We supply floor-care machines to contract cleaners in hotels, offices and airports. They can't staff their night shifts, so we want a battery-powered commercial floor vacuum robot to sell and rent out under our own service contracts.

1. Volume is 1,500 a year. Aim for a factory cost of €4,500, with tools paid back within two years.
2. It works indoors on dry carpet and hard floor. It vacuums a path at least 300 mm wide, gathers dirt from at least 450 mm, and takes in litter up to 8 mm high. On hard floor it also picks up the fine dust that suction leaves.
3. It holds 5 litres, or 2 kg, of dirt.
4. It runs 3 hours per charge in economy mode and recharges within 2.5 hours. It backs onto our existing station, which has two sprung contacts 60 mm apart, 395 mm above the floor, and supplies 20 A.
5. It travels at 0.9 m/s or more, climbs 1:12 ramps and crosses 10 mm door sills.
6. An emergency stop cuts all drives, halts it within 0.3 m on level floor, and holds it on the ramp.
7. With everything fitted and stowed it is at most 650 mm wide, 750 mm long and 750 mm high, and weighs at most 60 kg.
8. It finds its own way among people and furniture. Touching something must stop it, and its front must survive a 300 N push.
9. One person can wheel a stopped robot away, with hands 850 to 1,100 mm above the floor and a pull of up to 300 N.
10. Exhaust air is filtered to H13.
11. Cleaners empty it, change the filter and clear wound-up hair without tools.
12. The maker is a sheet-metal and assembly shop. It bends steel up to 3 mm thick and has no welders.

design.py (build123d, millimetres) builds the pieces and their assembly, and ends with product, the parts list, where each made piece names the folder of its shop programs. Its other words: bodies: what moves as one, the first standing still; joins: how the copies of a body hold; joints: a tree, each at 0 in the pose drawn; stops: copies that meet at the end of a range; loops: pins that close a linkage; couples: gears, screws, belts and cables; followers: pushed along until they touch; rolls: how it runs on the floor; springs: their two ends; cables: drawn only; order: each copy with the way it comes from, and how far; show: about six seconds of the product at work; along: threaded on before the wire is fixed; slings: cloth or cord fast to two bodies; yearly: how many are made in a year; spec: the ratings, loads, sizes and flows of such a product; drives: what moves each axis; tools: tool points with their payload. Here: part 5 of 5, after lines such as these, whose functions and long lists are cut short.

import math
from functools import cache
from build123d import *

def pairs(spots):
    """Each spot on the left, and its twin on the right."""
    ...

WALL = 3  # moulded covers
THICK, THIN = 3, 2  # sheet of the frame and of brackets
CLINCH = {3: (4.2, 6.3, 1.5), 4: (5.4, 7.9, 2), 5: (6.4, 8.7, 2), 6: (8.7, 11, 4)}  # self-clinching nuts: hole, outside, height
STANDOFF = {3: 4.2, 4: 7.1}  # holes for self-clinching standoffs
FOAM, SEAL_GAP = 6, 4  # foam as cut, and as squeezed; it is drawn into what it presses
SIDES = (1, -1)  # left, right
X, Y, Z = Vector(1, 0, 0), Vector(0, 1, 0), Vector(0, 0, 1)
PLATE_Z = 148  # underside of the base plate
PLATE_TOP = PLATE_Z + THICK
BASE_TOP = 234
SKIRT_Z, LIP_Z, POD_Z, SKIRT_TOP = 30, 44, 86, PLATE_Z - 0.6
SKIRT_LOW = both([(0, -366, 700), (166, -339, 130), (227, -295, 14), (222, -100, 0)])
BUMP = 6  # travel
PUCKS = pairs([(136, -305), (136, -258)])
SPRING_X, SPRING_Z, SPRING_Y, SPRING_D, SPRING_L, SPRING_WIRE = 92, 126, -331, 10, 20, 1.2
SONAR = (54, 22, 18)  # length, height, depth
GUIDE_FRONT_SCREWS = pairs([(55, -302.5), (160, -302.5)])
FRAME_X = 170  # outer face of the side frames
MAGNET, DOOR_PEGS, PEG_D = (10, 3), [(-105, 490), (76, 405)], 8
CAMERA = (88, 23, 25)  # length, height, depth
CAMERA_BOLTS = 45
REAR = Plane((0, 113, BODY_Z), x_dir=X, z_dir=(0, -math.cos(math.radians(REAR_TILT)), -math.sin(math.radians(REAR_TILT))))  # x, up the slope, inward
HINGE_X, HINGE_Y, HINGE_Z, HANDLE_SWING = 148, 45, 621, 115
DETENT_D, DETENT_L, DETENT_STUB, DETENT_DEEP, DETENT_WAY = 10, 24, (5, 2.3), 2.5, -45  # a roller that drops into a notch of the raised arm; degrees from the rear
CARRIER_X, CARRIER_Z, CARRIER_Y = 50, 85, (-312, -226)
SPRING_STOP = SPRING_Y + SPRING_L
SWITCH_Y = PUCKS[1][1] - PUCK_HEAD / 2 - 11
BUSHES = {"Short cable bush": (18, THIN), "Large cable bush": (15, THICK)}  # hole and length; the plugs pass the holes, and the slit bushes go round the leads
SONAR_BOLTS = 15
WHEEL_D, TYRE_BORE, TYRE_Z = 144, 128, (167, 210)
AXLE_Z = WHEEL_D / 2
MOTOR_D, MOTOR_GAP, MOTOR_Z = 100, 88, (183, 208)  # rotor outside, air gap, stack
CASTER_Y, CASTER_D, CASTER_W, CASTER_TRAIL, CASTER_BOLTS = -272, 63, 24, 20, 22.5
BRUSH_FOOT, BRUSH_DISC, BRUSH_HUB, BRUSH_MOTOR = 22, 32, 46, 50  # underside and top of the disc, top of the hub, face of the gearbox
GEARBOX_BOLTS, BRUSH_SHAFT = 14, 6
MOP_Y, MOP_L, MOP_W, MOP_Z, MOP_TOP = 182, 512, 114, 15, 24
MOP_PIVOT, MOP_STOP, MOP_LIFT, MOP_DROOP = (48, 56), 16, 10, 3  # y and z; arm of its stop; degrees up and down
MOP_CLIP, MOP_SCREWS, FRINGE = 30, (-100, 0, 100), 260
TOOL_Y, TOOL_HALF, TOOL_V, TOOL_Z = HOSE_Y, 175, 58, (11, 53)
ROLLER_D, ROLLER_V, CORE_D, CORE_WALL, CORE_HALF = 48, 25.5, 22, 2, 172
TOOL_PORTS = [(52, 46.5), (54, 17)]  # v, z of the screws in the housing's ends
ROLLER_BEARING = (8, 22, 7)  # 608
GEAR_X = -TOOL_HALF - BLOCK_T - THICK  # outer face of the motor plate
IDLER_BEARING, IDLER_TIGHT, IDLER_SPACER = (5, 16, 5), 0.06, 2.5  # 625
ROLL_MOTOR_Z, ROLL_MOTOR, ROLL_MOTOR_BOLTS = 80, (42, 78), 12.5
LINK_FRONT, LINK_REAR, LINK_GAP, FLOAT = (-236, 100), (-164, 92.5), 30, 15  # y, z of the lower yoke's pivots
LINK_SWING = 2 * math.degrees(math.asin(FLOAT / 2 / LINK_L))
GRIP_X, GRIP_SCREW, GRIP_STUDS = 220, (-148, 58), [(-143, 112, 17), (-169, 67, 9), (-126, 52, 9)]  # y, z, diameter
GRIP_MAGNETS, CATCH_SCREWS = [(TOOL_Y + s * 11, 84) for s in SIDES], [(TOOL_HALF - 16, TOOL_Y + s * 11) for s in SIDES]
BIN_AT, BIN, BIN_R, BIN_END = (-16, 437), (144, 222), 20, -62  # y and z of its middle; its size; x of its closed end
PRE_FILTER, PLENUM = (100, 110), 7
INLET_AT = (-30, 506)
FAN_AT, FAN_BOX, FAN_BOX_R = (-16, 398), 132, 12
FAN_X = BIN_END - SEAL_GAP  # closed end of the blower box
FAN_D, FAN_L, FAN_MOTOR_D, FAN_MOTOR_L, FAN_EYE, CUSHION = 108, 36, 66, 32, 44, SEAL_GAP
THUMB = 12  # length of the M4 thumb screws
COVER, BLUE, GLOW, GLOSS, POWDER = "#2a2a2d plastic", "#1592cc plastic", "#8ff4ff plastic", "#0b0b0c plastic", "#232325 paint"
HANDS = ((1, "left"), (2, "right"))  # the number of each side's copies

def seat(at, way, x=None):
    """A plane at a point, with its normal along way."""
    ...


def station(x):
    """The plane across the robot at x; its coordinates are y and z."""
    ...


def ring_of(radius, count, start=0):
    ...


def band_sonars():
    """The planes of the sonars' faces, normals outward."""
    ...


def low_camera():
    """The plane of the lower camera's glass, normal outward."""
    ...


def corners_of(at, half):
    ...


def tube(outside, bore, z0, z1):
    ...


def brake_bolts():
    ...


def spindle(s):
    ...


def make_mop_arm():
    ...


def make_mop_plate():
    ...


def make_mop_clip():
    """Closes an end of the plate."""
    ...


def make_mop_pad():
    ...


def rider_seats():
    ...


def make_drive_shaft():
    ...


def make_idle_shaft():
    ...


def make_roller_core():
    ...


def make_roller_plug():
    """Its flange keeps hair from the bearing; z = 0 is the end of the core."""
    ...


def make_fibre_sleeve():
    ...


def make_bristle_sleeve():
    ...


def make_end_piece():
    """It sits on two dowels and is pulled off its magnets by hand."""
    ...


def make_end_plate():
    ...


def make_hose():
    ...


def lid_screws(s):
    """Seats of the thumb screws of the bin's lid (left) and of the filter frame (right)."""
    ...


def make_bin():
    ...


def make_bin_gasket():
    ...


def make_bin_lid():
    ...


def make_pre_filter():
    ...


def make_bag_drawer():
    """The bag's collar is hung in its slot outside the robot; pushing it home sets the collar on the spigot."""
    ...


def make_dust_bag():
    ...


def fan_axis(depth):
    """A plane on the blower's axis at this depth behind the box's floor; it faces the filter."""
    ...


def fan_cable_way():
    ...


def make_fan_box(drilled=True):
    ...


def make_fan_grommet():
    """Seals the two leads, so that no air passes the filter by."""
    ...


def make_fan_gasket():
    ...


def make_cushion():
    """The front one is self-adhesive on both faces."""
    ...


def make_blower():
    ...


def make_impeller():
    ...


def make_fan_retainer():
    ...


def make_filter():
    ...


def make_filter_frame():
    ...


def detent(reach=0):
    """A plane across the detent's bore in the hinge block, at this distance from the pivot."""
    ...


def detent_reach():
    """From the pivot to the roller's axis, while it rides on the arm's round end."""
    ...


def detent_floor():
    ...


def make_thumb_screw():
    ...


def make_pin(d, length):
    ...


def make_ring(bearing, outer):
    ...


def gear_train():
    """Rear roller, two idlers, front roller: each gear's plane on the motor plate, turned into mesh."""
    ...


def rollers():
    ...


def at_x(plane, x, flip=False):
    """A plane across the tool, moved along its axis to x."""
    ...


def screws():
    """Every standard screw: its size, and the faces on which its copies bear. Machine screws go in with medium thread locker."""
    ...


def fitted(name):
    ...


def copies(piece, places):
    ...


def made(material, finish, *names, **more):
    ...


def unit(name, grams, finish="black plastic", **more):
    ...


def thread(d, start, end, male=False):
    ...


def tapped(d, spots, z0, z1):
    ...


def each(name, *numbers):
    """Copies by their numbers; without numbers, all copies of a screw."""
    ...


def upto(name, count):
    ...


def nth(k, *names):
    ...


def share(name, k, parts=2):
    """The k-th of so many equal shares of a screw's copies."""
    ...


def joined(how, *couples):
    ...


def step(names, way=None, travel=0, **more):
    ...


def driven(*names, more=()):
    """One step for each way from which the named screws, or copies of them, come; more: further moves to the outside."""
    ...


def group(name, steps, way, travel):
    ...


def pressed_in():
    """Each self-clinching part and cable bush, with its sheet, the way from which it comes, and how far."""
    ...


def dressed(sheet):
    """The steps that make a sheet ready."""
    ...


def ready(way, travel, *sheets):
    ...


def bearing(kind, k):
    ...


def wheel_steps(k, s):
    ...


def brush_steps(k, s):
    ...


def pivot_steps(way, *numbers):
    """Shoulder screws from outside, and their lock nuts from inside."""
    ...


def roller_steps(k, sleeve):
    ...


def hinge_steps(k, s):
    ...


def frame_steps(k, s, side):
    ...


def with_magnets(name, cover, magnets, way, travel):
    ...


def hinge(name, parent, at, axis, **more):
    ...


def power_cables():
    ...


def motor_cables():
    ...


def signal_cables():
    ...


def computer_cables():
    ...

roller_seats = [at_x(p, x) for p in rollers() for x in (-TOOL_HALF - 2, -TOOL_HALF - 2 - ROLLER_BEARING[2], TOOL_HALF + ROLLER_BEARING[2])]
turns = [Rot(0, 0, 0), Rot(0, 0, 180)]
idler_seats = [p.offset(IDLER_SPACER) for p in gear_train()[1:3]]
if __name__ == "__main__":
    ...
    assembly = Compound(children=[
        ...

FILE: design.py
        *copies(tube(8, 5.2, 0, IDLER_SPACER), gear_train()[1:3]),  # Idler spacer
        *copies(make_ring(IDLER_BEARING, False), idler_seats),  # Idler bearing inner
        *copies(make_ring(IDLER_BEARING, True), idler_seats),  # Idler bearing outer
        *copies(make_drive_shaft(), roller_seats[::3]),  # Drive shaft
        *copies(make_idle_shaft(), [at_x(p, TOOL_HALF, True) for p in rollers()]),  # Idle shaft
        *copies(make_ring(ROLLER_BEARING, False), roller_seats),  # Roller bearing inner
        *copies(make_ring(ROLLER_BEARING, True), roller_seats),  # Roller bearing outer
        *copies(make_roller_core(), [at_x(p, 0) for p in rollers()]),  # Roller core
        *copies(make_roller_plug(), [at_x(p, s * CORE_HALF, s > 0) for p in rollers() for s in SIDES]),  # Roller plug
        at_x(rollers()[0], 0).location * make_bristle_sleeve(),  # Bristle sleeve-1
        at_x(rollers()[1], 0).location * make_fibre_sleeve(),  # Microfibre sleeve-1
        make_end_piece(),  # End piece-1
        station(GRIP_X - 2.5).location * make_end_plate(),  # End plate-1
        *copies(make_pin(4, 16), [seat((TOOL_HALF - 11, TOOL_Y + v, z), X) for v, z in pairs(TOOL_PORTS[:1])]),  # Dowel
        *copies(make_pin(*MAGNET), [seat((TOOL_HALF, y, z), X) for y, z in GRIP_MAGNETS]),  # Grip magnet
        *copies(make_thumb_screw(), [*lid_screws(1), *lid_screws(-1)]),  # Thumb screw
        *copies(tube(STANDOFF[4], 4, 0, THICK + WALL + SEAL_GAP), [p.offset(-2 * THICK - WALL - SEAL_GAP) for s in SIDES for p in lid_screws(s)]),  # Lid standoff
        make_hose(),  # Hose-1
        make_bin(),  # Bag chamber-1
        seat((BIN_END + WALL + PLENUM, *FAN_AT), X).location * make_pre_filter(),  # Motor filter-1
        make_bag_drawer(),  # Bag drawer-1
        make_dust_bag(),  # Dust bag-1
        seat((FRAME_X + WALL + SEAL_GAP - FOAM, *BIN_AT), X).location * make_bin_gasket(),  # Lid gasket-1
        seat((FRAME_X + WALL + SEAL_GAP, *BIN_AT), X).location * make_bin_lid(),  # Chamber lid-1
        make_fan_box(),  # Blower box-1

        seat((FAN_X, *FAN_AT), X).location * make_fan_gasket(),  # Blower gasket-1
        fan_cable_way().location * make_fan_grommet(),  # Blower grommet-1
        *copies(make_cushion(), [fan_axis(CUSHION - FOAM), fan_axis(CUSHION + FAN_L)]),  # Blower cushion
        fan_axis(CUSHION).location * make_blower(),  # Blower-1
        fan_axis(CUSHION).location * make_impeller(),  # Impeller-1
        fan_axis(2 * CUSHION + FAN_L).location * make_fan_retainer(),  # Blower retainer-1
        seat((-FRAME_X - WALL, *FAN_AT), -X).location * make_filter(),  # Filter-1
        seat((-FRAME_X - WALL - SEAL_GAP, *FAN_AT), -X).location * make_filter_frame(),  # Filter frame-1
        make_mop_arm(),  # Mop arm-1
        Pos(0, MOP_Y, MOP_Z) * make_mop_plate(),  # Mop plate-1
        *copies(make_mop_clip(), [Pos(s * (MOP_L - MOP_CLIP) / 2, MOP_Y, MOP_Z) * t for s, t in zip(SIDES, turns)]),  # Mop end cap
        Pos(0, MOP_Y, 0) * make_mop_pad(),  # Mop pad-1
        *fitted("Frame bolt"),  # Frame bolt
        *fitted("Carrier bolt"),  # Carrier bolt
        *fitted("Nose bolt"),  # Nose bolt
        *fitted("Floor screw"),  # Floor screw
        *fitted("Spring bracket screw"),  # Spring bracket screw
        *fitted("Brush bracket screw"),  # Brush bracket screw
        *fitted("Puck screw"),  # Puck screw
        *fitted("Switch screw"),  # Switch screw
        *fitted("Band screw"),  # Band screw
        *fitted("Band sonar screw"),  # Band sonar screw
        *fitted("Tail screw"),  # Tail screw
        *fitted("Hatch screw"),  # Hatch screw
        *fitted("Buffer screw"),  # Buffer screw
        *fitted("Fuse screw"),  # Fuse screw
        *fitted("Driver screw"),  # Driver screw
        *fitted("Unit screw"),  # Unit screw
        *fitted("Board screw"),  # Board screw
        *fitted("Axle block screw"),  # Axle block screw
        *fitted("Axle cap screw"),  # Axle cap screw
        *fitted("Brake screw"),  # Brake screw
        *fitted("Wheel screw"),  # Wheel screw
        *fitted("Caster bolt"),  # Caster bolt
        *fitted("Gearbox screw"),  # Gearbox screw
        *fitted("Hub set screw"),  # Hub set screw
        *fitted("Mop screw"),  # Mop screw
        *fitted("Clip screw"),  # Clip screw
        *fitted("Outlet screw"),  # Outlet screw
        *fitted("Sole screw"),  # Sole screw
        *fitted("Rider bar screw"),  # Rider bar screw
        *fitted("Catch screw"),  # Catch screw
        *fitted("Idler screw"),  # Idler screw
        *fitted("Block screw"),  # Block screw
        *fitted("Motor screw"),  # Motor screw
        *fitted("Pinion set screw"),  # Pinion set screw
        *fitted("Shaft set screw"),  # Shaft set screw
        *fitted("Belt cover screw"),  # Belt cover screw
        *fitted("End plate screw"),  # End plate screw
        *fitted("Pillar screw"),  # Pillar screw
        *fitted("Lidar screw"),  # Lidar screw
        *fitted("Deck bolt"),  # Deck bolt
        *fitted("Waist screw"),  # Waist screw
        *fitted("Guide screw"),  # Guide screw
        *fitted("Computer screw"),  # Computer screw
        *fitted("Router screw"),  # Router screw
        *fitted("Panel screw"),  # Panel screw
        *fitted("Roof screw"),  # Roof screw
        *fitted("Cover screw"),  # Cover screw
        *fitted("Speaker screw"),  # Speaker screw
        *fitted("Badge screw"),  # Badge screw
        *fitted("Duct screw"),  # Duct screw
        *fitted("Retainer screw"),  # Retainer screw
        *fitted("Face screw"),  # Face screw
        *fitted("Hood screw"),  # Hood screw
        *fitted("Camera screw"),  # Camera screw
        *fitted("Face sonar screw"),  # Face sonar screw
        *fitted("Eye screw"),  # Eye screw
        *fitted("Crown screw"),  # Crown screw
        *fitted("Screen screw"),  # Screen screw
        *fitted("Hall screw"),  # Hall screw
        *fitted("Hinge bolt"),  # Hinge bolt
        *fitted("Fork bolt"),  # Fork bolt
        *fitted("Cap screw"),  # Cap screw
        *fitted("Arm screw"),  # Arm screw
        *fitted("Core screw"),  # Core screw
        *fitted("Loop screw"),  # Loop screw
        *fitted("Rear screw"),  # Rear screw
        *fitted("Ear screw"),  # Ear screw
        *fitted("Ear back screw"),  # Ear back screw
        *fitted("Ear camera screw"),  # Ear camera screw
        *fitted("Rear sonar screw"),  # Rear sonar screw
        *fitted("Sonar strap screw"),  # Sonar strap screw
    ])

BACK = -REAR.z_dir
product = {
    "name": "Commercial floor vacuum robot",
    "yearly": 1500,
    "pieces": {
        **made("PC-ABS", COVER, "Skirt", "Sensor band", "Base cover", "Waist", "Tray", "Left side cover", "Right side cover", "Left door", "Right door", "Top cover", "Left ear pod", "Right ear pod",
               "Left hinge cap", "Right hinge cap", "Belt cover", "Tool outlet"),
        **made("PC-ABS", "#383940 plastic", "Handle top", "Handle bottom", "Camera hood"),
        **made("PC-ABS V0", COVER, "Blower box", "Rear panel"),
        **made("PC", GLOSS, "Face panel"),
        **made("PC", GLOW, "Front light guide", "Side light guide", "Eye lens"),
        **made("ABS", "chrome", "Badge", "Right badge"),
        **made("mild steel S235", "#1592cc paint", "Chamber lid", "Filter frame", "Bag drawer"),
        **made("ABS", "light grey plastic", "Mop end cap", "Roller plug", "Bag chamber"),
        **made("PA6-GF30", BLUE, "End piece"),
        **made("acetal (POM)", "white plastic", "Roller gear", "Idler gear", "Puck", "Tail puck", "Hinge bush"),
        **made("rubber NR", "#1c1c1e rubber", "Tyre"),
        **made("rubber EPDM", "black rubber", "Battery pad", "Friction washer", "Seal lip"),
        **made("foam", "black rubber", "Lid gasket", "Blower gasket", "Blower cushion", "Strap pad", "Motor filter"),
        **made("aluminium A380", POWDER, "Wheel hub", "Wheel cap"),
        **made("mild steel S235", POWDER, "Base plate", "Left keel", "Right keel", "Battery tray", "Upright", "Carrier", "Lidar bracket", "Deck", "Left frame", "Right frame", "Top plate", "Board tray", "Spring bracket", "Brush bracket",
               "Battery hatch", "Rider bar", "Catch", "Sonar strap", "Ear back", "Hinge ear", "Axle cap", "Tool hanger", "Yoke", "Motor plate", "End plate", "Blower retainer", "Mop arm", "Puck bar", "Hinge backing"),
        **made("stainless steel 304", "stainless steel", "Sole strip"),
        **made("aluminium 6063-T6", "aluminium", "Tool housing", "Mop plate", "Roller core"),
        **made("aluminium 6061-T6", "aluminium", "Axle block", "Drive block", "Handle core"),
        **made("aluminium 6061-T6", "#303034 paint", "Hinge block", "Handle arm"),
        **made("steel C45", "steel", "Axle", "Brush hub"),
        **made("stainless steel 303", "stainless steel", "Drive shaft", "Idle shaft", "Hinge pin", "Detent roller"),
        **made("brass C360", "nickel", "Charge contact"),
        **made("spring steel", "steel", "Bumper spring", "Detent spring"),
        **made("FR4", "green", "Control board", "Eye board"),
        "Battery": unit("LiFePO4 battery 25.6 V 40 Ah with BMS protection, thermistor, charge port and CAN", 9600),
        "Battery plug": unit("keyed battery plug 80 A: 2 power, 2 charge and 2 signal poles", 60, "red plastic"),
        "Buffer": unit("rubber buffer 20 x 26, tapped M4", 12, "black rubber", material="rubber NR", threads=tapped(4, [(0, 0)], 0, 8)),
        "Main fuse": unit("MIDI fuse 60 A 58 V in holder", 45),
        "Logic fuse": unit("blade fuse 5 A 58 V in holder", 25),
        "Charge diode": unit("ideal diode module 60 V 30 A", 30, "aluminium"),
        "Contact washer": {"bought": "ISO7089 M5"},
        "Contact lug": unit("crimp ring terminal M5 for 4 mm2", 2, "copper"),
        "Charge fuse": unit("MIDI fuse 30 A 58 V in holder", 45),
        "Contactor": unit("DC contactor 24 V coil 80 A", 220),
        "Power block": unit("fuse block 58 V 100 A with negative bus, blade fuses 30, 20, 10 and 3 A", 90),
        "Wheel driver": unit("two-channel BLDC servo driver 24 V 2 x 15 A, 30 A peak, CAN", 450),
        "Roller driver": unit("BLDC driver 24 V 10 A", 130),
        "Computer": unit("fanless navigation computer 24 V 25 W", 800),
        "Router": unit("4G and Wi-Fi router 24 V 4 W, passive PoE", 130),
        "Lidar": unit("2D lidar 25 m, 24 V 3 W, Ethernet", 170, GLOSS),
        **{name: unit(f"{kind} depth camera, USB 3, 5 V 2 W", 75, "#55565c paint", threads=tapped(3, pairs([(CAMERA_BOLTS / 2, 0)]), -CAMERA[2], 6 - CAMERA[2])) for name, kind in (("Depth camera", "stereo"), ("Side camera", "time-of-flight"))},
        "Sonar": unit("twin ultrasonic sensor 5 V 0.1 W", 22, "#808088 plastic", threads=tapped(3, pairs([(SONAR_BOLTS, 0)]), -SONAR[2], 9 - SONAR[2])),
        "Sonar spacer": unit("nylon spacer 6 x 3.2 x 7", 0.2),
        "Touch screen": unit("touch screen module 8 inch 5 V 5 W", 380, GLOSS),
        "Speaker": unit("loudspeaker 52 mm 8 ohm 5 W", 70, threads=tapped(3, pairs([(18, 0)]), 0, 7)),
        "Stop button": unit("emergency stop switch 22 mm, 2 NC, 24 V 6 A", 40, "#e6e6a0 plastic", threads=[thread(22, (0, 0, 0), (0, 0, -16), True)]),
        "Stop mushroom": unit("emergency stop switch 22 mm, 2 NC, 24 V 6 A", 10, "#d81818 plastic"),
        "Stop nut": unit("panel nut M22x1", 3, threads=tapped(22, [(0, 0)], 0, 4)),
        "Key switch": unit("key switch 19 mm 24 V 4 A with keys", 40, "chrome", threads=[thread(19, (0, 0, 0), (0, 0, -14), True)]),
        "Key": unit("key switch 19 mm 24 V 4 A with keys", 12),
        "Key nut": unit("panel nut M19x1", 4, "zinc steel", threads=tapped(19, [(0, 0)], 0, 3)),
        "Hall switch": unit("Hall switch 5 V in flange housing", 4),
        "Bumper switch": unit("microswitch 24 V 3 A", 7),
        "Switch plunger": unit("microswitch 24 V 3 A", 0.2, "red plastic"),
        **{kind: unit(f"slit rubber cable bush for hole {d}, sheet {t}", 0.4, "black rubber", material="rubber EPDM") for kind, (d, t) in BUSHES.items()},
        **{f"Clinch nut M{d}": {"bought": f"CLINCH M{d}"} for d in CLINCH},
        "Post stud": {"bought": "STUD M5x15"},
        "Post nut": {"bought": "ISO7040 M5"},
        "Pivot nut": {"bought": "ISO7040 M5"},
        "Lid standoff": {"bought": "STANDOFF M4x10"},
        "Lead sleeve": unit("silicone cable sleeve, bore 7.5", 0.1, "black rubber", material="silicone"),
        "Blower grommet": unit("rubber sealing grommet for hole 14, two leads", 0.8, "black rubber", material="rubber EPDM"),
        "Spring peg": {"bought": "STUD M5x12"},
        "Head peg": {"bought": "STUD M5x12"},
        "Rider nut": {"bought": "ISO7040 M5"},
        "LED strip": unit("RGB LED strip 5 V 1.5 W, self-adhesive", 6, GLOW),
        **{name: {"bought": "MAGNET 10x3"} for name in ("Door magnet", "Cover magnet", "Grip magnet", "Handle magnet", "Brush magnet")},
        "Pillar": unit("hexagon pillar M3 x 80, male and female", 16, "zinc steel", threads=[thread(3, (0, 0, 0), (0, 0, -6), True), *tapped(3, [(0, 0)], BASE_TOP - WALL - PLATE_TOP, BASE_TOP - WALL - PLATE_TOP - 7)]),
        "Board standoff": {"bought": "STANDOFF M3x10"},
        "Eye standoff": {"bought": "STANDOFF M3x18"},
        "Wheel stator": unit("frameless outer-rotor BLDC motor 100 x 25, 24 V 150 W, 5 N m, with Hall sensors", 950, "copper"),
        "Wheel rotor": unit("frameless outer-rotor BLDC motor 100 x 25, 24 V 150 W, 5 N m, with Hall sensors", 330, "steel"),
        "Wheel brake": unit("spring-applied brake 68 x 23, 24 V 12 W, 4 N m", 360, "blackened steel", threads=tapped(3, brake_bolts(), MOTOR_Z[1], MOTOR_Z[1] + 7)),
        "Brake disc": unit("spring-applied brake 68 x 23, 24 V 12 W, 4 N m", 15, "steel"),
        "Encoder head": unit("magnetic off-axis encoder 4096 counts 5 V", 5, "green"),
        "Encoder ring": unit("magnetic pole ring 39 x 32.5", 2),
        "Wheel bearing inner": {"bought": "BEARING 6002"},
        "Wheel bearing outer": {"bought": "BEARING 6002"},
        "Roller bearing inner": {"bought": "BEARING 608"},
        "Roller bearing outer": {"bought": "BEARING 608"},
        "Idler bearing inner": {"bought": "BEARING 625"},
        "Idler bearing outer": {"bought": "BEARING 625"},
        "Idler spacer": unit("steel spacer 8 x 5.2 x 2.5", 0.6, "zinc steel"),
        "Axle seal": unit("shaft seal 15 x 24 x 3 NBR", 1.5, "black rubber", material="rubber NBR"),
        "Caster plate": unit("swivel castor 63 mm, 60 kg", 110, "zinc steel"),
        "Caster fork": unit("swivel castor 63 mm, 60 kg", 130, "zinc steel"),
        "Caster wheel": unit("swivel castor 63 mm, 60 kg", 85, "dark grey rubber"),
        "Brush motor": unit("planetary gear motor 36 mm 24 V 12 W, 27:1, 150 rpm", 290, "steel", threads=tapped(3, ring_of(GEARBOX_BOLTS, 4, 45), 0, 7)),
        "Brush motor shaft": unit("planetary gear motor 36 mm 24 V 12 W, 27:1, 150 rpm", 8, "steel"),
        "Side brush": unit("side brush 132 mm, nylon tufts, 37 high when free, with holes for three pins and three magnets", 45, BLUE, material="bristle"),
        "Roller motor": unit("BLDC motor 42 mm 24 V 78 W, 4000 rpm, with Hall sensors", 640, "blackened steel", threads=tapped(3, corners_of((0, 0), (ROLL_MOTOR_BOLTS, ROLL_MOTOR_BOLTS)), 0, -6)),
        "Roller motor shaft": unit("BLDC motor 42 mm 24 V 78 W, 4000 rpm, with Hall sensors", 6, "steel"),
        "Motor pulley": unit("GT2 pulley 16 teeth for belt 15, bore 5", 5, "aluminium", threads=[thread(3, (0, 6.5, -3), (0, 2.5, -3))]),
        "Roller pulley": unit("GT2 pulley 48 teeth for belt 15, bore 8", 32, "aluminium", threads=[thread(3, (0, 15, 4), (0, 4, 4))]),
        "Shaft collar": unit("shaft collar 8 x 18 x 8", 12, "steel", threads=[thread(3, (0, 9, 4), (0, 4, 4))]),
        "Belt": unit("GT2 toothed belt 190 x 15", 5, "black rubber", material="rubber CR"),
        "Bristle sleeve": unit("brush sleeve 48 x 22, nylon tufts in V rows", 130, material="bristle"),
        "Microfibre sleeve": unit("microfibre roller sleeve 48 x 22", 70, "grey fabric", material="felt"),
        "Pivot screw": unit("shoulder screw 6 x 4, M5", 5, "blackened steel", threads=[thread(5, (0, 0, 0), (0, 0, -9.5), True)]),
        "Rider screw": unit("shoulder screw 6 x 12, M5", 6, "zinc steel", threads=[thread(5, (0, 0, 0), (0, 0, -9.5), True)]),
        "Rider": unit("wheel 40 x 12, polyurethane on acetal, bore 6", 17, "dark grey rubber"),
        "Thumb screw": unit("knurled thumb screw M4x12", 5, BLUE, threads=[thread(4, (0, 0, 0), (0, 0, -THUMB), True)]),
        "Dowel": {"bought": "ISO2338 4x16"},
        "Brush pin": {"bought": "ISO2338 4x10"},
        "Hose": unit("PU suction hose with stretch cuffs, bore 36", 210, "dark grey rubber", material="TPU"),
        "Dust bag": unit("microfibre dust bag 6 L with collar", 60, "white fabric", material="fabric"),
        "Blower": unit("BLDC vacuum motor 24 V 300 W with driver and thermal cut-out", 720, "zinc steel"),
        "Impeller": unit("BLDC vacuum motor 24 V 300 W with driver and thermal cut-out", 130, "aluminium"),
        "Filter": unit("pleated air filter H13 125 x 125", 90, "white fabric", material="felt"),
        "Mop pad": unit("microfibre dust mop pad 52 cm with self-adhesive hook strips", 170, "#3a3596 fabric", material="fabric"),
        "Hinge washer": {"bought": "ISO7089 M8"},
        "Hinge nut": {"bought": "ISO7040 M8"},
        "Contact nut": {"bought": "ISO4032 M5"},
        **{name: {"bought": standard, "finish": "zinc steel" if name == "End plate screw" else "blackened steel"} for name, (standard, seats) in screws().items()},
    },
    "bodies": {
        "frame": ["Base plate-1"],
        **{f"{side} wheel": [*nth(k, "Wheel hub", "Wheel cap", "Tyre", "Wheel rotor", "Encoder ring", "Axle seal", "Brake disc"), *each("Wheel bearing outer", 2 * k - 1, 2 * k), *share("Wheel screw", k)] for k, side in HANDS},
        **{f"{side} brush": [*nth(k, "Brush motor shaft", "Brush hub", "Side brush", "Hub set screw"), *[c for n in ("Brush pin", "Brush magnet") for c in each(n, *range(3 * k - 2, 3 * k + 1))]] for k, side in HANDS},
        "caster fork": ["Caster fork-1"],
        "caster wheel": ["Caster wheel-1"],
        "bumper": ["Skirt-1", *upto("Puck", 4), *upto("Puck bar", 2), *upto("Tail puck", 2), *each("Puck screw"), *each("Tail screw")],
        **{f"{side} plunger": [f"Switch plunger-{k}"] for k, side in HANDS},
        "lower yoke": ["Yoke-1"],
        "upper yoke": ["Yoke-2"],
        "tool": [*nth(1, "Tool housing", "Tool hanger", "Tool outlet", "Drive block", "Motor plate", "Belt cover", "Roller motor", "Belt", "End piece", "End plate", "Sole strip", "Seal lip", "Rider bar", "Catch"),
                 *[c for n in ("Dowel", "Grip magnet", "Idler spacer", "Idler bearing inner", "Rider screw", "Rider nut") for c in upto(n, 2)], *upto("Roller bearing outer", 6), *each("Pivot screw", 5, 6, 7, 8), *each("Pivot nut", 5, 6, 7, 8),
                 *[c for n in ("Outlet screw", "Sole screw", "Rider bar screw", "Catch screw", "Idler screw", "Block screw", "Motor screw", "Belt cover screw", "End plate screw") for c in each(n)]],
        **{name: [*nth(k, "Drive shaft", "Idle shaft", "Roller gear", "Roller core", "Shaft set screw"), *each("Roller plug", 2 * k - 1, 2 * k), *each("Roller bearing inner", 3 * k - 2, 3 * k - 1, 3 * k), *own]
           for k, name, own in ((1, "bristle roller", ["Bristle sleeve-1", "Roller pulley-1"]), (2, "microfibre roller", ["Microfibre sleeve-1", "Shaft collar-1"]))},
        "rear idler": nth(1, "Idler gear", "Idler bearing outer"),
        "front idler": nth(2, "Idler gear", "Idler bearing outer"),
        **{f"{side} rider": [f"Rider-{k}"] for k, side in HANDS},
        **{f"{side} detent": [f"Detent roller-{k}"] for k, side in HANDS},
        "roller motor": nth(1, "Roller motor shaft", "Motor pulley", "Pinion set screw"),
        "impeller": ["Impeller-1"],
        "handle": [*nth(1, "Handle top", "Handle bottom", "Handle core", "Handle magnet"), *upto("Handle arm", 2), *upto("Hinge bush", 2), *each("Arm screw"), *each("Core screw"), *each("Loop screw")],
        "mop": [*nth(1, "Mop arm", "Mop plate", "Mop pad"), *upto("Mop end cap", 2), *each("Mop screw"), *each("Clip screw")],
    },
    "joins": [
        *joined("press", *[(name, sheet) for name, sheet, way, travel in pressed_in()], *[(c, "Tool housing-1") for c in upto("Dowel", 2)], ("Hose-1", "Bag chamber-1"), ("Dust bag-1", "Bag chamber-1"), ("Blower grommet-1", "Blower box-1"),
                ("Battery plug-1", "Battery-1"), ("Motor filter-1", "Bag chamber-1")),
        ["Bag drawer-1", "Bag chamber-1", "rests"],
        *[j for k in (1, 2) for j in [
            *joined("press", nth(k, "Wheel stator", "Axle"), nth(k, "Axle seal", "Wheel hub"), nth(k, "Hinge bush", "Handle arm"), nth(k, "Lead sleeve", "Axle"), nth(k, "Idler bearing outer", "Idler gear"),
                    (f"Wheel bearing outer-{2 * k - 1}", f"Wheel hub-{k}"), (f"Wheel bearing outer-{2 * k}", f"Wheel cap-{k}"),
                    *[(c, f"Drive shaft-{k}") for c in each("Roller bearing inner", 3 * k - 2, 3 * k - 1)], (f"Roller bearing inner-{3 * k}", f"Idle shaft-{k}")),
            [f"Grip magnet-{k}", "End piece-1", "glue"], [f"Grip magnet-{k}", "Catch-1", "magnet"],
            *joined("glue", nth(k, "Wheel rotor", "Wheel hub"), nth(k, "Tyre", "Wheel hub"), nth(k, "Encoder head", "Axle"), nth(k, "Encoder ring", "Wheel cap"), (f"Eye lens-{k}", "Face panel-1"), (f"Roller bearing outer-{3 * k}", "End piece-1"),
                    (f"LED strip-{k + 1}", f"Side light guide-{k}"), (f"Battery pad-{k}", "Battery tray-1"), *[(c, f"Roller core-{k}") for c in each("Roller plug", 2 * k - 1, 2 * k)])]],
        *joined("glue", ("Bristle sleeve-1", "Roller core-1"), ("Microfibre sleeve-1", "Roller core-2"), ("LED strip-1", "Front light guide-1"), ("Strap pad-1", "Battery hatch-1"), ("Handle magnet-1", "Handle arm-1"),
                ("Lid gasket-1", "Chamber lid-1"), ("Blower gasket-1", "Blower box-1"), ("Blower cushion-1", "Blower box-1"), ("Blower-1", "Blower cushion-1")),
        ["Mop pad-1", "Mop plate-1", "glue"],  # only its hook strips are stuck on, and the pad peels off them
        *[j for k, side in HANDS for c in each("Door magnet", *range(4 * k - 3, 4 * k + 1)) for j in ([c, f"{side.title()} door-1", "glue"], [c, f"{side.title()} frame-1", "magnet"])],
        *[j for k, side in HANDS for c in each("Cover magnet", 2 * k - 1, 2 * k) for j in ([c, f"{side.title()} side cover-1", "glue"], [c, f"{side.title()} frame-1", "magnet"])],
        *[j for k in (1, 2) for n in range(3 * k - 2, 3 * k + 1) for j in ([f"Brush pin-{n}", f"Brush hub-{k}", "press"], [f"Brush magnet-{n}", f"Side brush-{k}", "glue"], [f"Brush magnet-{n}", f"Brush hub-{k}", "magnet"])],
    ],
    "joints": [
        *[hinge(f"{side} wheel", "frame", (s * sum(TYRE_Z) / 2, 0, AXLE_Z), X) for (k, side), s in zip(HANDS, SIDES)],
        *[hinge(f"{side} brush", "frame", spindle(s).offset(BRUSH_MOTOR).origin, spindle(s).z_dir * -s) for (k, side), s in zip(HANDS, SIDES)],
        hinge("caster fork", "frame", (0, CASTER_Y, CARRIER_Z - 12), Z),
        hinge("caster wheel", "caster fork", (0, CASTER_Y + CASTER_TRAIL, CASTER_D / 2), X),
        {"name": "bumper", "type": "slide", "on": "frame", "moves": "bumper", "at": [*PUCKS[0], PLATE_Z], "axis": [0, 1, 0], "range": [0, BUMP]},
        *[{"name": f"{side} plunger", "type": "slide", "on": "frame", "moves": f"{side} plunger", "at": [s * PUCKS[0][0], SWITCH_Y, PLATE_TOP + 3], "axis": [0, 1, 0], "range": [0, 2]} for (k, side), s in zip(HANDS, SIDES)],
        hinge("lower yoke", "frame", (0, *LINK_FRONT), X, range=[0, LINK_SWING], holds_by="load"),  # at 0 it rides on the floor; over a dip it droops by LINK_DROOP, to the carrier's fingers
        hinge("upper yoke", "frame", (0, LINK_FRONT[0], LINK_FRONT[1] + LINK_GAP), X),
        hinge("tool", "lower yoke", (0, *LINK_REAR), X),
        *[hinge(name, "tool", plane.origin, -X) for name, plane in zip(("bristle roller", "rear idler", "front idler", "microfibre roller"), gear_train())],  # both rollers sweep toward the middle
        hinge("roller motor", "tool", (GEAR_X, TOOL_Y, ROLL_MOTOR_Z), -X),
        *[hinge(f"{side} rider", "tool", p.origin, X) for (k, side), p in zip(HANDS, rider_seats())],
        hinge("impeller", "frame", fan_axis(FAN_L).origin, X),
        hinge("handle", "frame", (HINGE_X, HINGE_Y, HINGE_Z), -X, range=[0, HANDLE_SWING], holds_by=["Friction washer-1", "Handle arm-1"]),
        *[{"name": f"{side} detent", "type": "slide", "on": "frame", "moves": f"{side} detent", "at": list(detent(detent_reach()).origin + X * s * HINGE_X), "axis": list(-detent().z_dir), "range": [0, DETENT_DEEP]} for (k, side), s in zip(HANDS, SIDES)],
        hinge("mop", "frame", (0, *MOP_PIVOT), X, range=[0, MOP_LIFT], holds_by="load"),  # at 0 it lies on the floor; over a dip it droops by MOP_DROOP, to its stop screws
    ],
    "stops": [
        *[{"joint": "bumper", "at": at, "between": ["Puck-1", "Base plate-1"]} for at in (0, BUMP)],
        {"joint": "lower yoke", "at": LINK_SWING, "between": ["Tool hanger-1", "Base plate-1"]},
        *[{"joint": "handle", "at": at, "between": ["Handle arm-1", "Hinge block-1"]} for at in (0, HANDLE_SWING)],
        {"joint": "mop", "at": MOP_LIFT, "between": ["Mop arm-1", "Pivot screw-10"]},
    ],
    "loops": [{"between": ["upper yoke", "tool"], "at": [0, LINK_REAR[0], LINK_REAR[1] + LINK_GAP], "axis": [1, 0, 0]}],
    "couples": [
        {"follows": "roller motor", "drive": "bristle roller", "between": ["Motor pulley-1", "Roller pulley-1"], "belt": "Belt-1"},
        {"follows": "rear idler", "drive": "bristle roller", "ratio": -1, "between": ["Idler gear-1", "Roller gear-1"]},
        {"follows": "front idler", "drive": "rear idler", "ratio": -1, "between": ["Idler gear-2", "Idler gear-1"]},
        {"follows": "microfibre roller", "drive": "front idler", "ratio": -1, "between": ["Roller gear-2", "Idler gear-2"]},
    ],
    "followers": [
        *[{"joint": f"{side} plunger", "between": [f"Switch plunger-{k}", f"Puck-{2 * k}"], "toward": 1} for k, side in HANDS],
        *[{"joint": f"{side} detent", "between": nth(k, "Detent roller", "Handle arm"), "toward": 1} for k, side in HANDS],
    ],
    "rolls": {"along": [0, -1, 0], "wheels": [["left wheel", "Tyre-1"], ["right wheel", "Tyre-2"], ["caster wheel", "Caster wheel-1"], ["left rider", "Rider-1"], ["right rider", "Rider-2"]]},
    "springs": [
        *[{"copy": f"Bumper spring-{k}", "from": ["bumper", [s * SPRING_X, SPRING_Y, SPRING_Z]], "to": ["frame", [s * SPRING_X, SPRING_STOP, SPRING_Z]]} for k, s in enumerate(SIDES, 1)],
        *[{"copy": f"Detent spring-{k}", "from": [f"{side} detent", list(detent(detent_reach() + DETENT_D / 2).origin + X * s * HINGE_X)], "to": ["frame", list(detent(detent_floor()).origin + X * s * HINGE_X)]} for (k, side), s in zip(HANDS, SIDES)],
    ],
    "slings": [["Hose-1", "frame", "tool"]],  # a hose that gives as the tool floats, with a cuff stretched over each spigot
    "drives": [
        *[{"joint": f"{side} wheel", "by": nth(k, "Wheel stator", "Wheel rotor"), "rated": 5, "peak": 12, "speed": 800, "brake": True} for k, side in HANDS],
        *[{"joint": f"{side} brush", "by": nth(k, "Brush motor", "Brush motor shaft"), "rated": 0.4, "peak": 1.2, "speed": 900} for k, side in HANDS],
        {"joint": "bristle roller", "by": ["Roller motor-1", "Roller motor shaft-1"], "rated": 0.5, "peak": 1.1, "speed": 8000},
        {"joint": "impeller", "by": ["Blower-1", "Impeller-1"], "rated": 0.12, "peak": 0.2, "speed": 120000},
    ],
    "tools": [{"on": "Bag chamber-1", "at": [(BIN_END + FRAME_X) / 2, *BIN_AT], "payload_kg": 2}],  # a full bag
    # Battery rail: 25.6 V, 60 A, from the battery's plug through the main fuse to the contactor, and through the 5 A logic fuse beside it and the key switch to the logic rail. The battery reports its charge by CAN.
    # Charging: 20 A from the contacts through the diode and a 30 A fuse to the battery's own port. The diode keeps the bare contacts dead; the control board senses the dock on them.
    # Motor rail: 25.6 V, 55 A at all peaks together, behind the contactor, at the power block, where each branch has its fuse. The stop button lies in series with the contactor's coil and both brakes: it cuts all drives and lets the brakes close, and so does the key.
    #   Wheel motors (15 A peak each, 30 A fuse) with Hall sensors and encoders: wheel driver, which takes CAN from the control board. One cable goes through each axle, with 3 x 1 mm2 and 9 thin cores.
    #   Brakes (0.5 A each): a switch on the control board, through the wheel cables. They open to drive, and while the handle is raised. Closed, they hold 110 N, and stop the robot from 1 m/s in 0.25 m.
    #   Roller motor (9 A peak, 10 A fuse) with Hall sensors: roller driver, set by the control board. Suction motor (13 A, 20 A fuse): its own driver, set by the control board.
    #   Brush motors (3 A fuse): two bridges on the control board, which limit each to 1.5 A and report its current.
    # Logic rail: 25.6 V, 3.6 A, on the control board: computer (which feeds lidar, router, cameras, screen and speakers through their data cables), contactor coil, brakes.
    # 5 V, 2.5 A, from the control board's converter: six sonars on one I2C bus, Hall switch, light strips, eye boards. 3.3 V: controller, CAN, and the inputs for bumper switches and the stop button's second contact.
    "cables": [*power_cables(), *motor_cables(), *signal_cables(), *computer_cables()],
    "order": [
        *dressed("Base plate-1"), step(nth(1, "Main fuse", "Logic fuse"), Z, 20), *driven("Fuse screw"),
        step(upto("Puck", 4), Z, 10), *[step(nth(k, "Bumper switch", "Switch plunger"), Z, 15) for k in (1, 2)], *driven("Switch screw"),
        step(upto("Puck bar", 2), Z, 10), step(upto("Tail puck", 2), -Z, 20), *driven("Tail screw"),
        *group("carrier", [
            *dressed("Carrier-1"), step(nth(1, "Caster plate", "Caster fork", "Caster wheel"), -Z, 20), *driven("Caster bolt", more=[-Z * 90]),
            step("Yoke-1", Y, 30), step("Yoke-2", Y, 50), *pivot_steps(-Y * 120, 1, 2, 3, 4)], -Z, 20),
        step("Lidar bracket-1", Z, 20), *driven("Carrier bolt"),
        *[c for (k, side), s in zip(HANDS, SIDES) for c in group(f"{side} keel", [*dressed(f"{side.title()} keel-1"), step(f"Axle block-{k}", X * s, 30), *driven(share("Axle block screw", k))], -Z, 30)],
        *ready(Z, 20, *upto("Upright", 2)), *driven("Frame bolt", "Nose bolt"), step("Mop arm-1", Y, 40), *pivot_steps(-Z * 80, 9, 10, 11, 12),
        *group("battery tray", [step("Battery tray-1"), step(upto("Battery pad", 2), Z, 10)], -Z, 20), *driven("Floor screw"),
        {"group": "drive end", "steps": [
            step("Drive block-1"), step(bearing("Roller", 1), -X, 18), step(bearing("Roller", 2), -X, 10), step(bearing("Roller", 4), -X, 18), step(bearing("Roller", 5), -X, 10), step(upto("Drive shaft", 2), X, 45)]},
        *group("floor tool", [
            step("Tool housing-1"), step(upto("Dowel", 2), X, 15), step("Seal lip-1", Y, 10), step("Sole strip-1", Y, 10), *driven("Sole screw"), step("Catch-1", Z, 10), *driven("Catch screw"),
            *group("riders", [step("Rider bar-1"), *[c for k, s in enumerate(SIDES, 1) for c in (step(f"Rider-{k}", X * s, 15), step(f"Rider screw-{k}", X * s, 25), step(f"Rider nut-{k}", -X * s, 12))]], -Y, 20), *driven("Rider bar screw"),
            step("Tool hanger-1", Z, 20), step("Tool outlet-1", Z, 90), *driven("Outlet screw"),
            step("@drive end", -X, 25), step("Motor plate-1", -X, 32), *driven("Block screw"), step(nth(1, "Roller motor", "Roller motor shaft"), X, 26), *driven("Motor screw"),
            step(upto("Roller gear", 2), -X, 32), step(upto("Idler spacer", 2), -X, 12), *[c for k in (1, 2) for c in group(f"idler {k}", [step(f"Idler gear-{k}"), step(bearing("Idler", k), -X, 10)], -X, 12)], *driven("Idler screw"),
            step(nth(1, "Motor pulley", "Roller pulley", "Shaft collar"), -X, 22), *driven("Pinion set screw", "Shaft set screw"),
            step("Belt-1", in_place="wound"),  # it is endless, and goes on together with both pulleys
            step("Belt cover-1", -X, 35), *driven("Belt cover screw")], -Z, 110),
        *pivot_steps(-Y * 260, 5, 6, 7, 8),
        *wheel_steps(1, 1), *wheel_steps(2, -1), *brush_steps(1, 1), *brush_steps(2, -1), *ready(-Z, 20, *upto("Spring bracket", 2)), *driven("Spring bracket screw", "Brush bracket screw"),
        step(upto("Bumper spring", 2), -Y, 22), step("Skirt-1", -Y, 140), *driven("Puck screw"),
        step("Sensor band-1", Z, 50), *driven("Band screw"), *[step(f"Sonar-{k}", p.z_dir, 25) for k, p in enumerate(band_sonars(), 1)], *driven("Band sonar screw"),
        step(upto("Pillar", 4), Z, 10), step("Base cover-1", Z, 180), *driven("Pillar screw"), step("Lidar-1", Z, 40), *driven("Lidar screw"),
        step("Waist-1", Z, 60), step("Tray-1", Z, 20), *ready(Z, 40, "Deck-1"), *driven("Deck bolt", "Waist screw"),
        step(nth(1, "Computer", "Router", "Contactor", "Roller driver", "Power block", "Charge fuse", "Charge diode"), Z, 40), *driven("Computer screw", "Router screw", "Unit screw"),
        *frame_steps(1, 1, "left"), *frame_steps(2, -1, "right"), step(upto("Post nut", 6), Z, 12),
        *group("front light", [step("Front light guide-1"), step("LED strip-1", Z, 12)], Z, 20), *driven([c for c in each("Guide screw")[:len(GUIDE_FRONT_SCREWS)]]),
        {"group": "face panel", "steps": [step("Face panel-1"), step(upto("Eye lens", 2), Y, 30)]},
        *group("face", [
            *dressed("Board tray-1"), step(upto("Eye board", 2), -Y, 10), *driven("Eye screw"), step("Depth camera-1", -Y, 10), step("Depth camera-2", low_camera().z_dir, 30), *driven("Camera screw"),
            step(upto("Sonar spacer", 4), -Y, 10), step(each("Sonar", 4, 5), -Y, 10), *driven("Face sonar screw"), step("Camera hood-1", -Y, 30), *driven("Hood screw"), step("@face panel", -Y, 40), *driven("Face screw")], Z, 60),
        *driven("Panel screw"), step(nth(1, "Control board", "Wheel driver"), Y, 20), *driven("Board screw", "Driver screw"),
        step("Bag chamber-1", X, 270), step("Hose-1", in_place="threaded"),  # from above, while the body is open
        *group("blower", [
            step("Blower box-1"), step("Blower gasket-1", X, 10), step("Blower grommet-1", -Y, 6), step("Blower cushion-1", -X, 110), step(nth(1, "Blower", "Impeller"), -X, 105), step("Blower cushion-2", -X, 70), step("Blower retainer-1", -X, 65), *driven("Retainer screw")], -X, 120),
        *driven("Duct screw"),
        *group("rear panel", [
            step("Rear panel-1"), step(upto("Charge contact", 2), BACK, 24), *[step(names, -BACK, 18) for names in (upto("Contact washer", 2), upto("Contact nut", 2), upto("Contact lug", 2), each("Contact nut", 3, 4))],
            step("Sonar-6", -BACK, 25), step("Sonar strap-1", -BACK, 10), *driven("Rear sonar screw", "Sonar strap screw")], BACK, 30),
        *driven("Rear screw"), step(nth(1, "Left ear pod", "Right ear pod"), BACK, 20), *driven("Ear screw"),
        *[s for k in (1, 2) for s in group(f"ear {k}", [step(f"Ear back-{k}"), step(f"Side camera-{k}", -BACK, 10), *driven(share("Ear camera screw", k))], BACK, 30)], *driven("Ear back screw"),
        *group("roof", [
            *dressed("Top plate-1"), step("Hall switch-1", Z, 10), *driven("Hall screw"),
            *group("top", [
                step("Top cover-1"), step("Touch screen-1", -Z, 65), *driven("Screen screw"), step(nth(1, "Stop button", "Stop mushroom"), Z, 45), step(nth(1, "Key switch", "Key"), Z, 40), step(nth(1, "Stop nut", "Key nut"), -Z, 45)], Z, 40),
            *driven("Crown screw"),
            *group("handle", [
                step("Handle bottom-1"), *hinge_steps(1, 1), *hinge_steps(2, -1), *driven("Arm screw"), step("Handle core-1", Z, 20), *driven("Core screw"), step("Handle top-1", Z, 30), *driven("Loop screw")], Z, 80),
            step(upto("Hinge backing", 2), -Z, 20), *driven("Hinge bolt")], Z, 60),
        *driven("Roof screw"),
        *[s for k in (1, 2) for s in group(f"side light {k}", [step(f"Side light guide-{k}"), step(f"LED strip-{k + 1}", Z, 12)], X * SIDES[k - 1], 30)], *driven(each("Guide screw")[len(GUIDE_FRONT_SCREWS):]),
        *[c for (k, side), s in zip(HANDS, SIDES) for c in with_magnets(f"{side} cover", f"{side.title()} side cover-1", each("Cover magnet", 2 * k - 1, 2 * k), X * s, 85)],
        *driven("Cover screw"), step("Badge-1", X, 10), step("Right badge-1", -X, 10), *driven("Badge screw"),
        step("Motor filter-1", X, 235), *group("bag", [step("Bag drawer-1"), step("Dust bag-1", Z, 60)], X, 225),
        *group("lid", [step("Chamber lid-1"), step("Lid gasket-1", -X, 10)], X, 20), step(each("Thumb screw", 1, 2), X, 16),
        step("Filter-1", -X, 32), step("Filter frame-1", -X, 10), step(each("Thumb screw", 3, 4), -X, 16),
        *[c for (k, side), s in zip(HANDS, SIDES) for c in with_magnets(f"{side} door", f"{side.title()} door-1", each("Door magnet", *range(4 * k - 3, 4 * k + 1)), X * s, 70)],
        *roller_steps(1, "Bristle sleeve-1"), *roller_steps(2, "Microfibre sleeve-1"),
        *group("end piece", [
            step("End piece-1"), step(upto("Grip magnet", 2), -X, 6),
            *[c for k in (1, 2) for c in group(f"idle end {k}", [step(bearing("Roller", 3 * k)), step(f"Idle shaft-{k}", -X, 10)], -X, 10)],  # each shaft is pressed in while its inner ring can be backed
            step("End plate-1", X, 10), *driven("End plate screw")], X, 70),
        *[c for k, s in enumerate(SIDES, 1) for c in with_magnets(f"side brush {k}", f"Side brush-{k}", each("Brush magnet", *range(3 * k - 2, 3 * k + 1)), -spindle(s).z_dir, 10)],
        *group("mop", [step("Mop plate-1"), step(upto("Mop end cap", 2), Z, 15), *driven("Clip screw"), step("Mop pad-1", -Z, 10)], Y, 100), *driven("Mop screw"),
        step("Battery-1", Y, 200), step("Battery plug-1", Y, 40),  # last, so that all is wired dead
        *group("hatch", [step("Battery hatch-1"), step("Strap pad-1", -Z, 10), step(upto("Buffer", 2), -Y, 10), *driven("Buffer screw")], Y, 80), *driven("Hatch screw"),
    ],
    "show": [
        {"move": {"handle": HANDLE_SWING}, "seconds": 1},
        {"move": {"handle": 0}, "seconds": 1},
        {"light": True, "seconds": 0.3},
        {"move": {"roll": 450, "left brush": 1800, "right brush": 1800, "bristle roller": 3600, "impeller": 7200}, "seconds": 2.4, "steady": True},
        {"move": {"roll": 550, "left brush": 2250, "right brush": 2250, "bristle roller": 4500, "impeller": 9000, "lower yoke": LINK_SWING, "mop": MOP_LIFT}, "seconds": 0.6, "steady": True},
        {"move": {"roll": 650, "left brush": 2700, "right brush": 2700, "bristle roller": 5400, "impeller": 10800, "lower yoke": 0, "mop": 0, "bumper": BUMP}, "seconds": 0.6, "steady": True},
        {"move": {"roll": 600, "bumper": 0}, "seconds": 0.5},
    ],
    "spec": {
        "size": [None, None, 655], "grams": 53000, "volts": 25.6, "watts": 270, "run_hours": 3,
        "loads": [{"joint": "handle", "newtons": 300}, {"on": "Skirt-1", "newtons": 300, "way": [0, 1, 0], "at": [0, SKIRT_LOW[0][1], POD_Z]}],
        "flows": [{"of": "air", "in": [0, TOOL_Y, TOOL_Z[1] - 6], "out": [BIN_END + WALL + 16, *INLET_AT], "bore": 30}],
    },
}
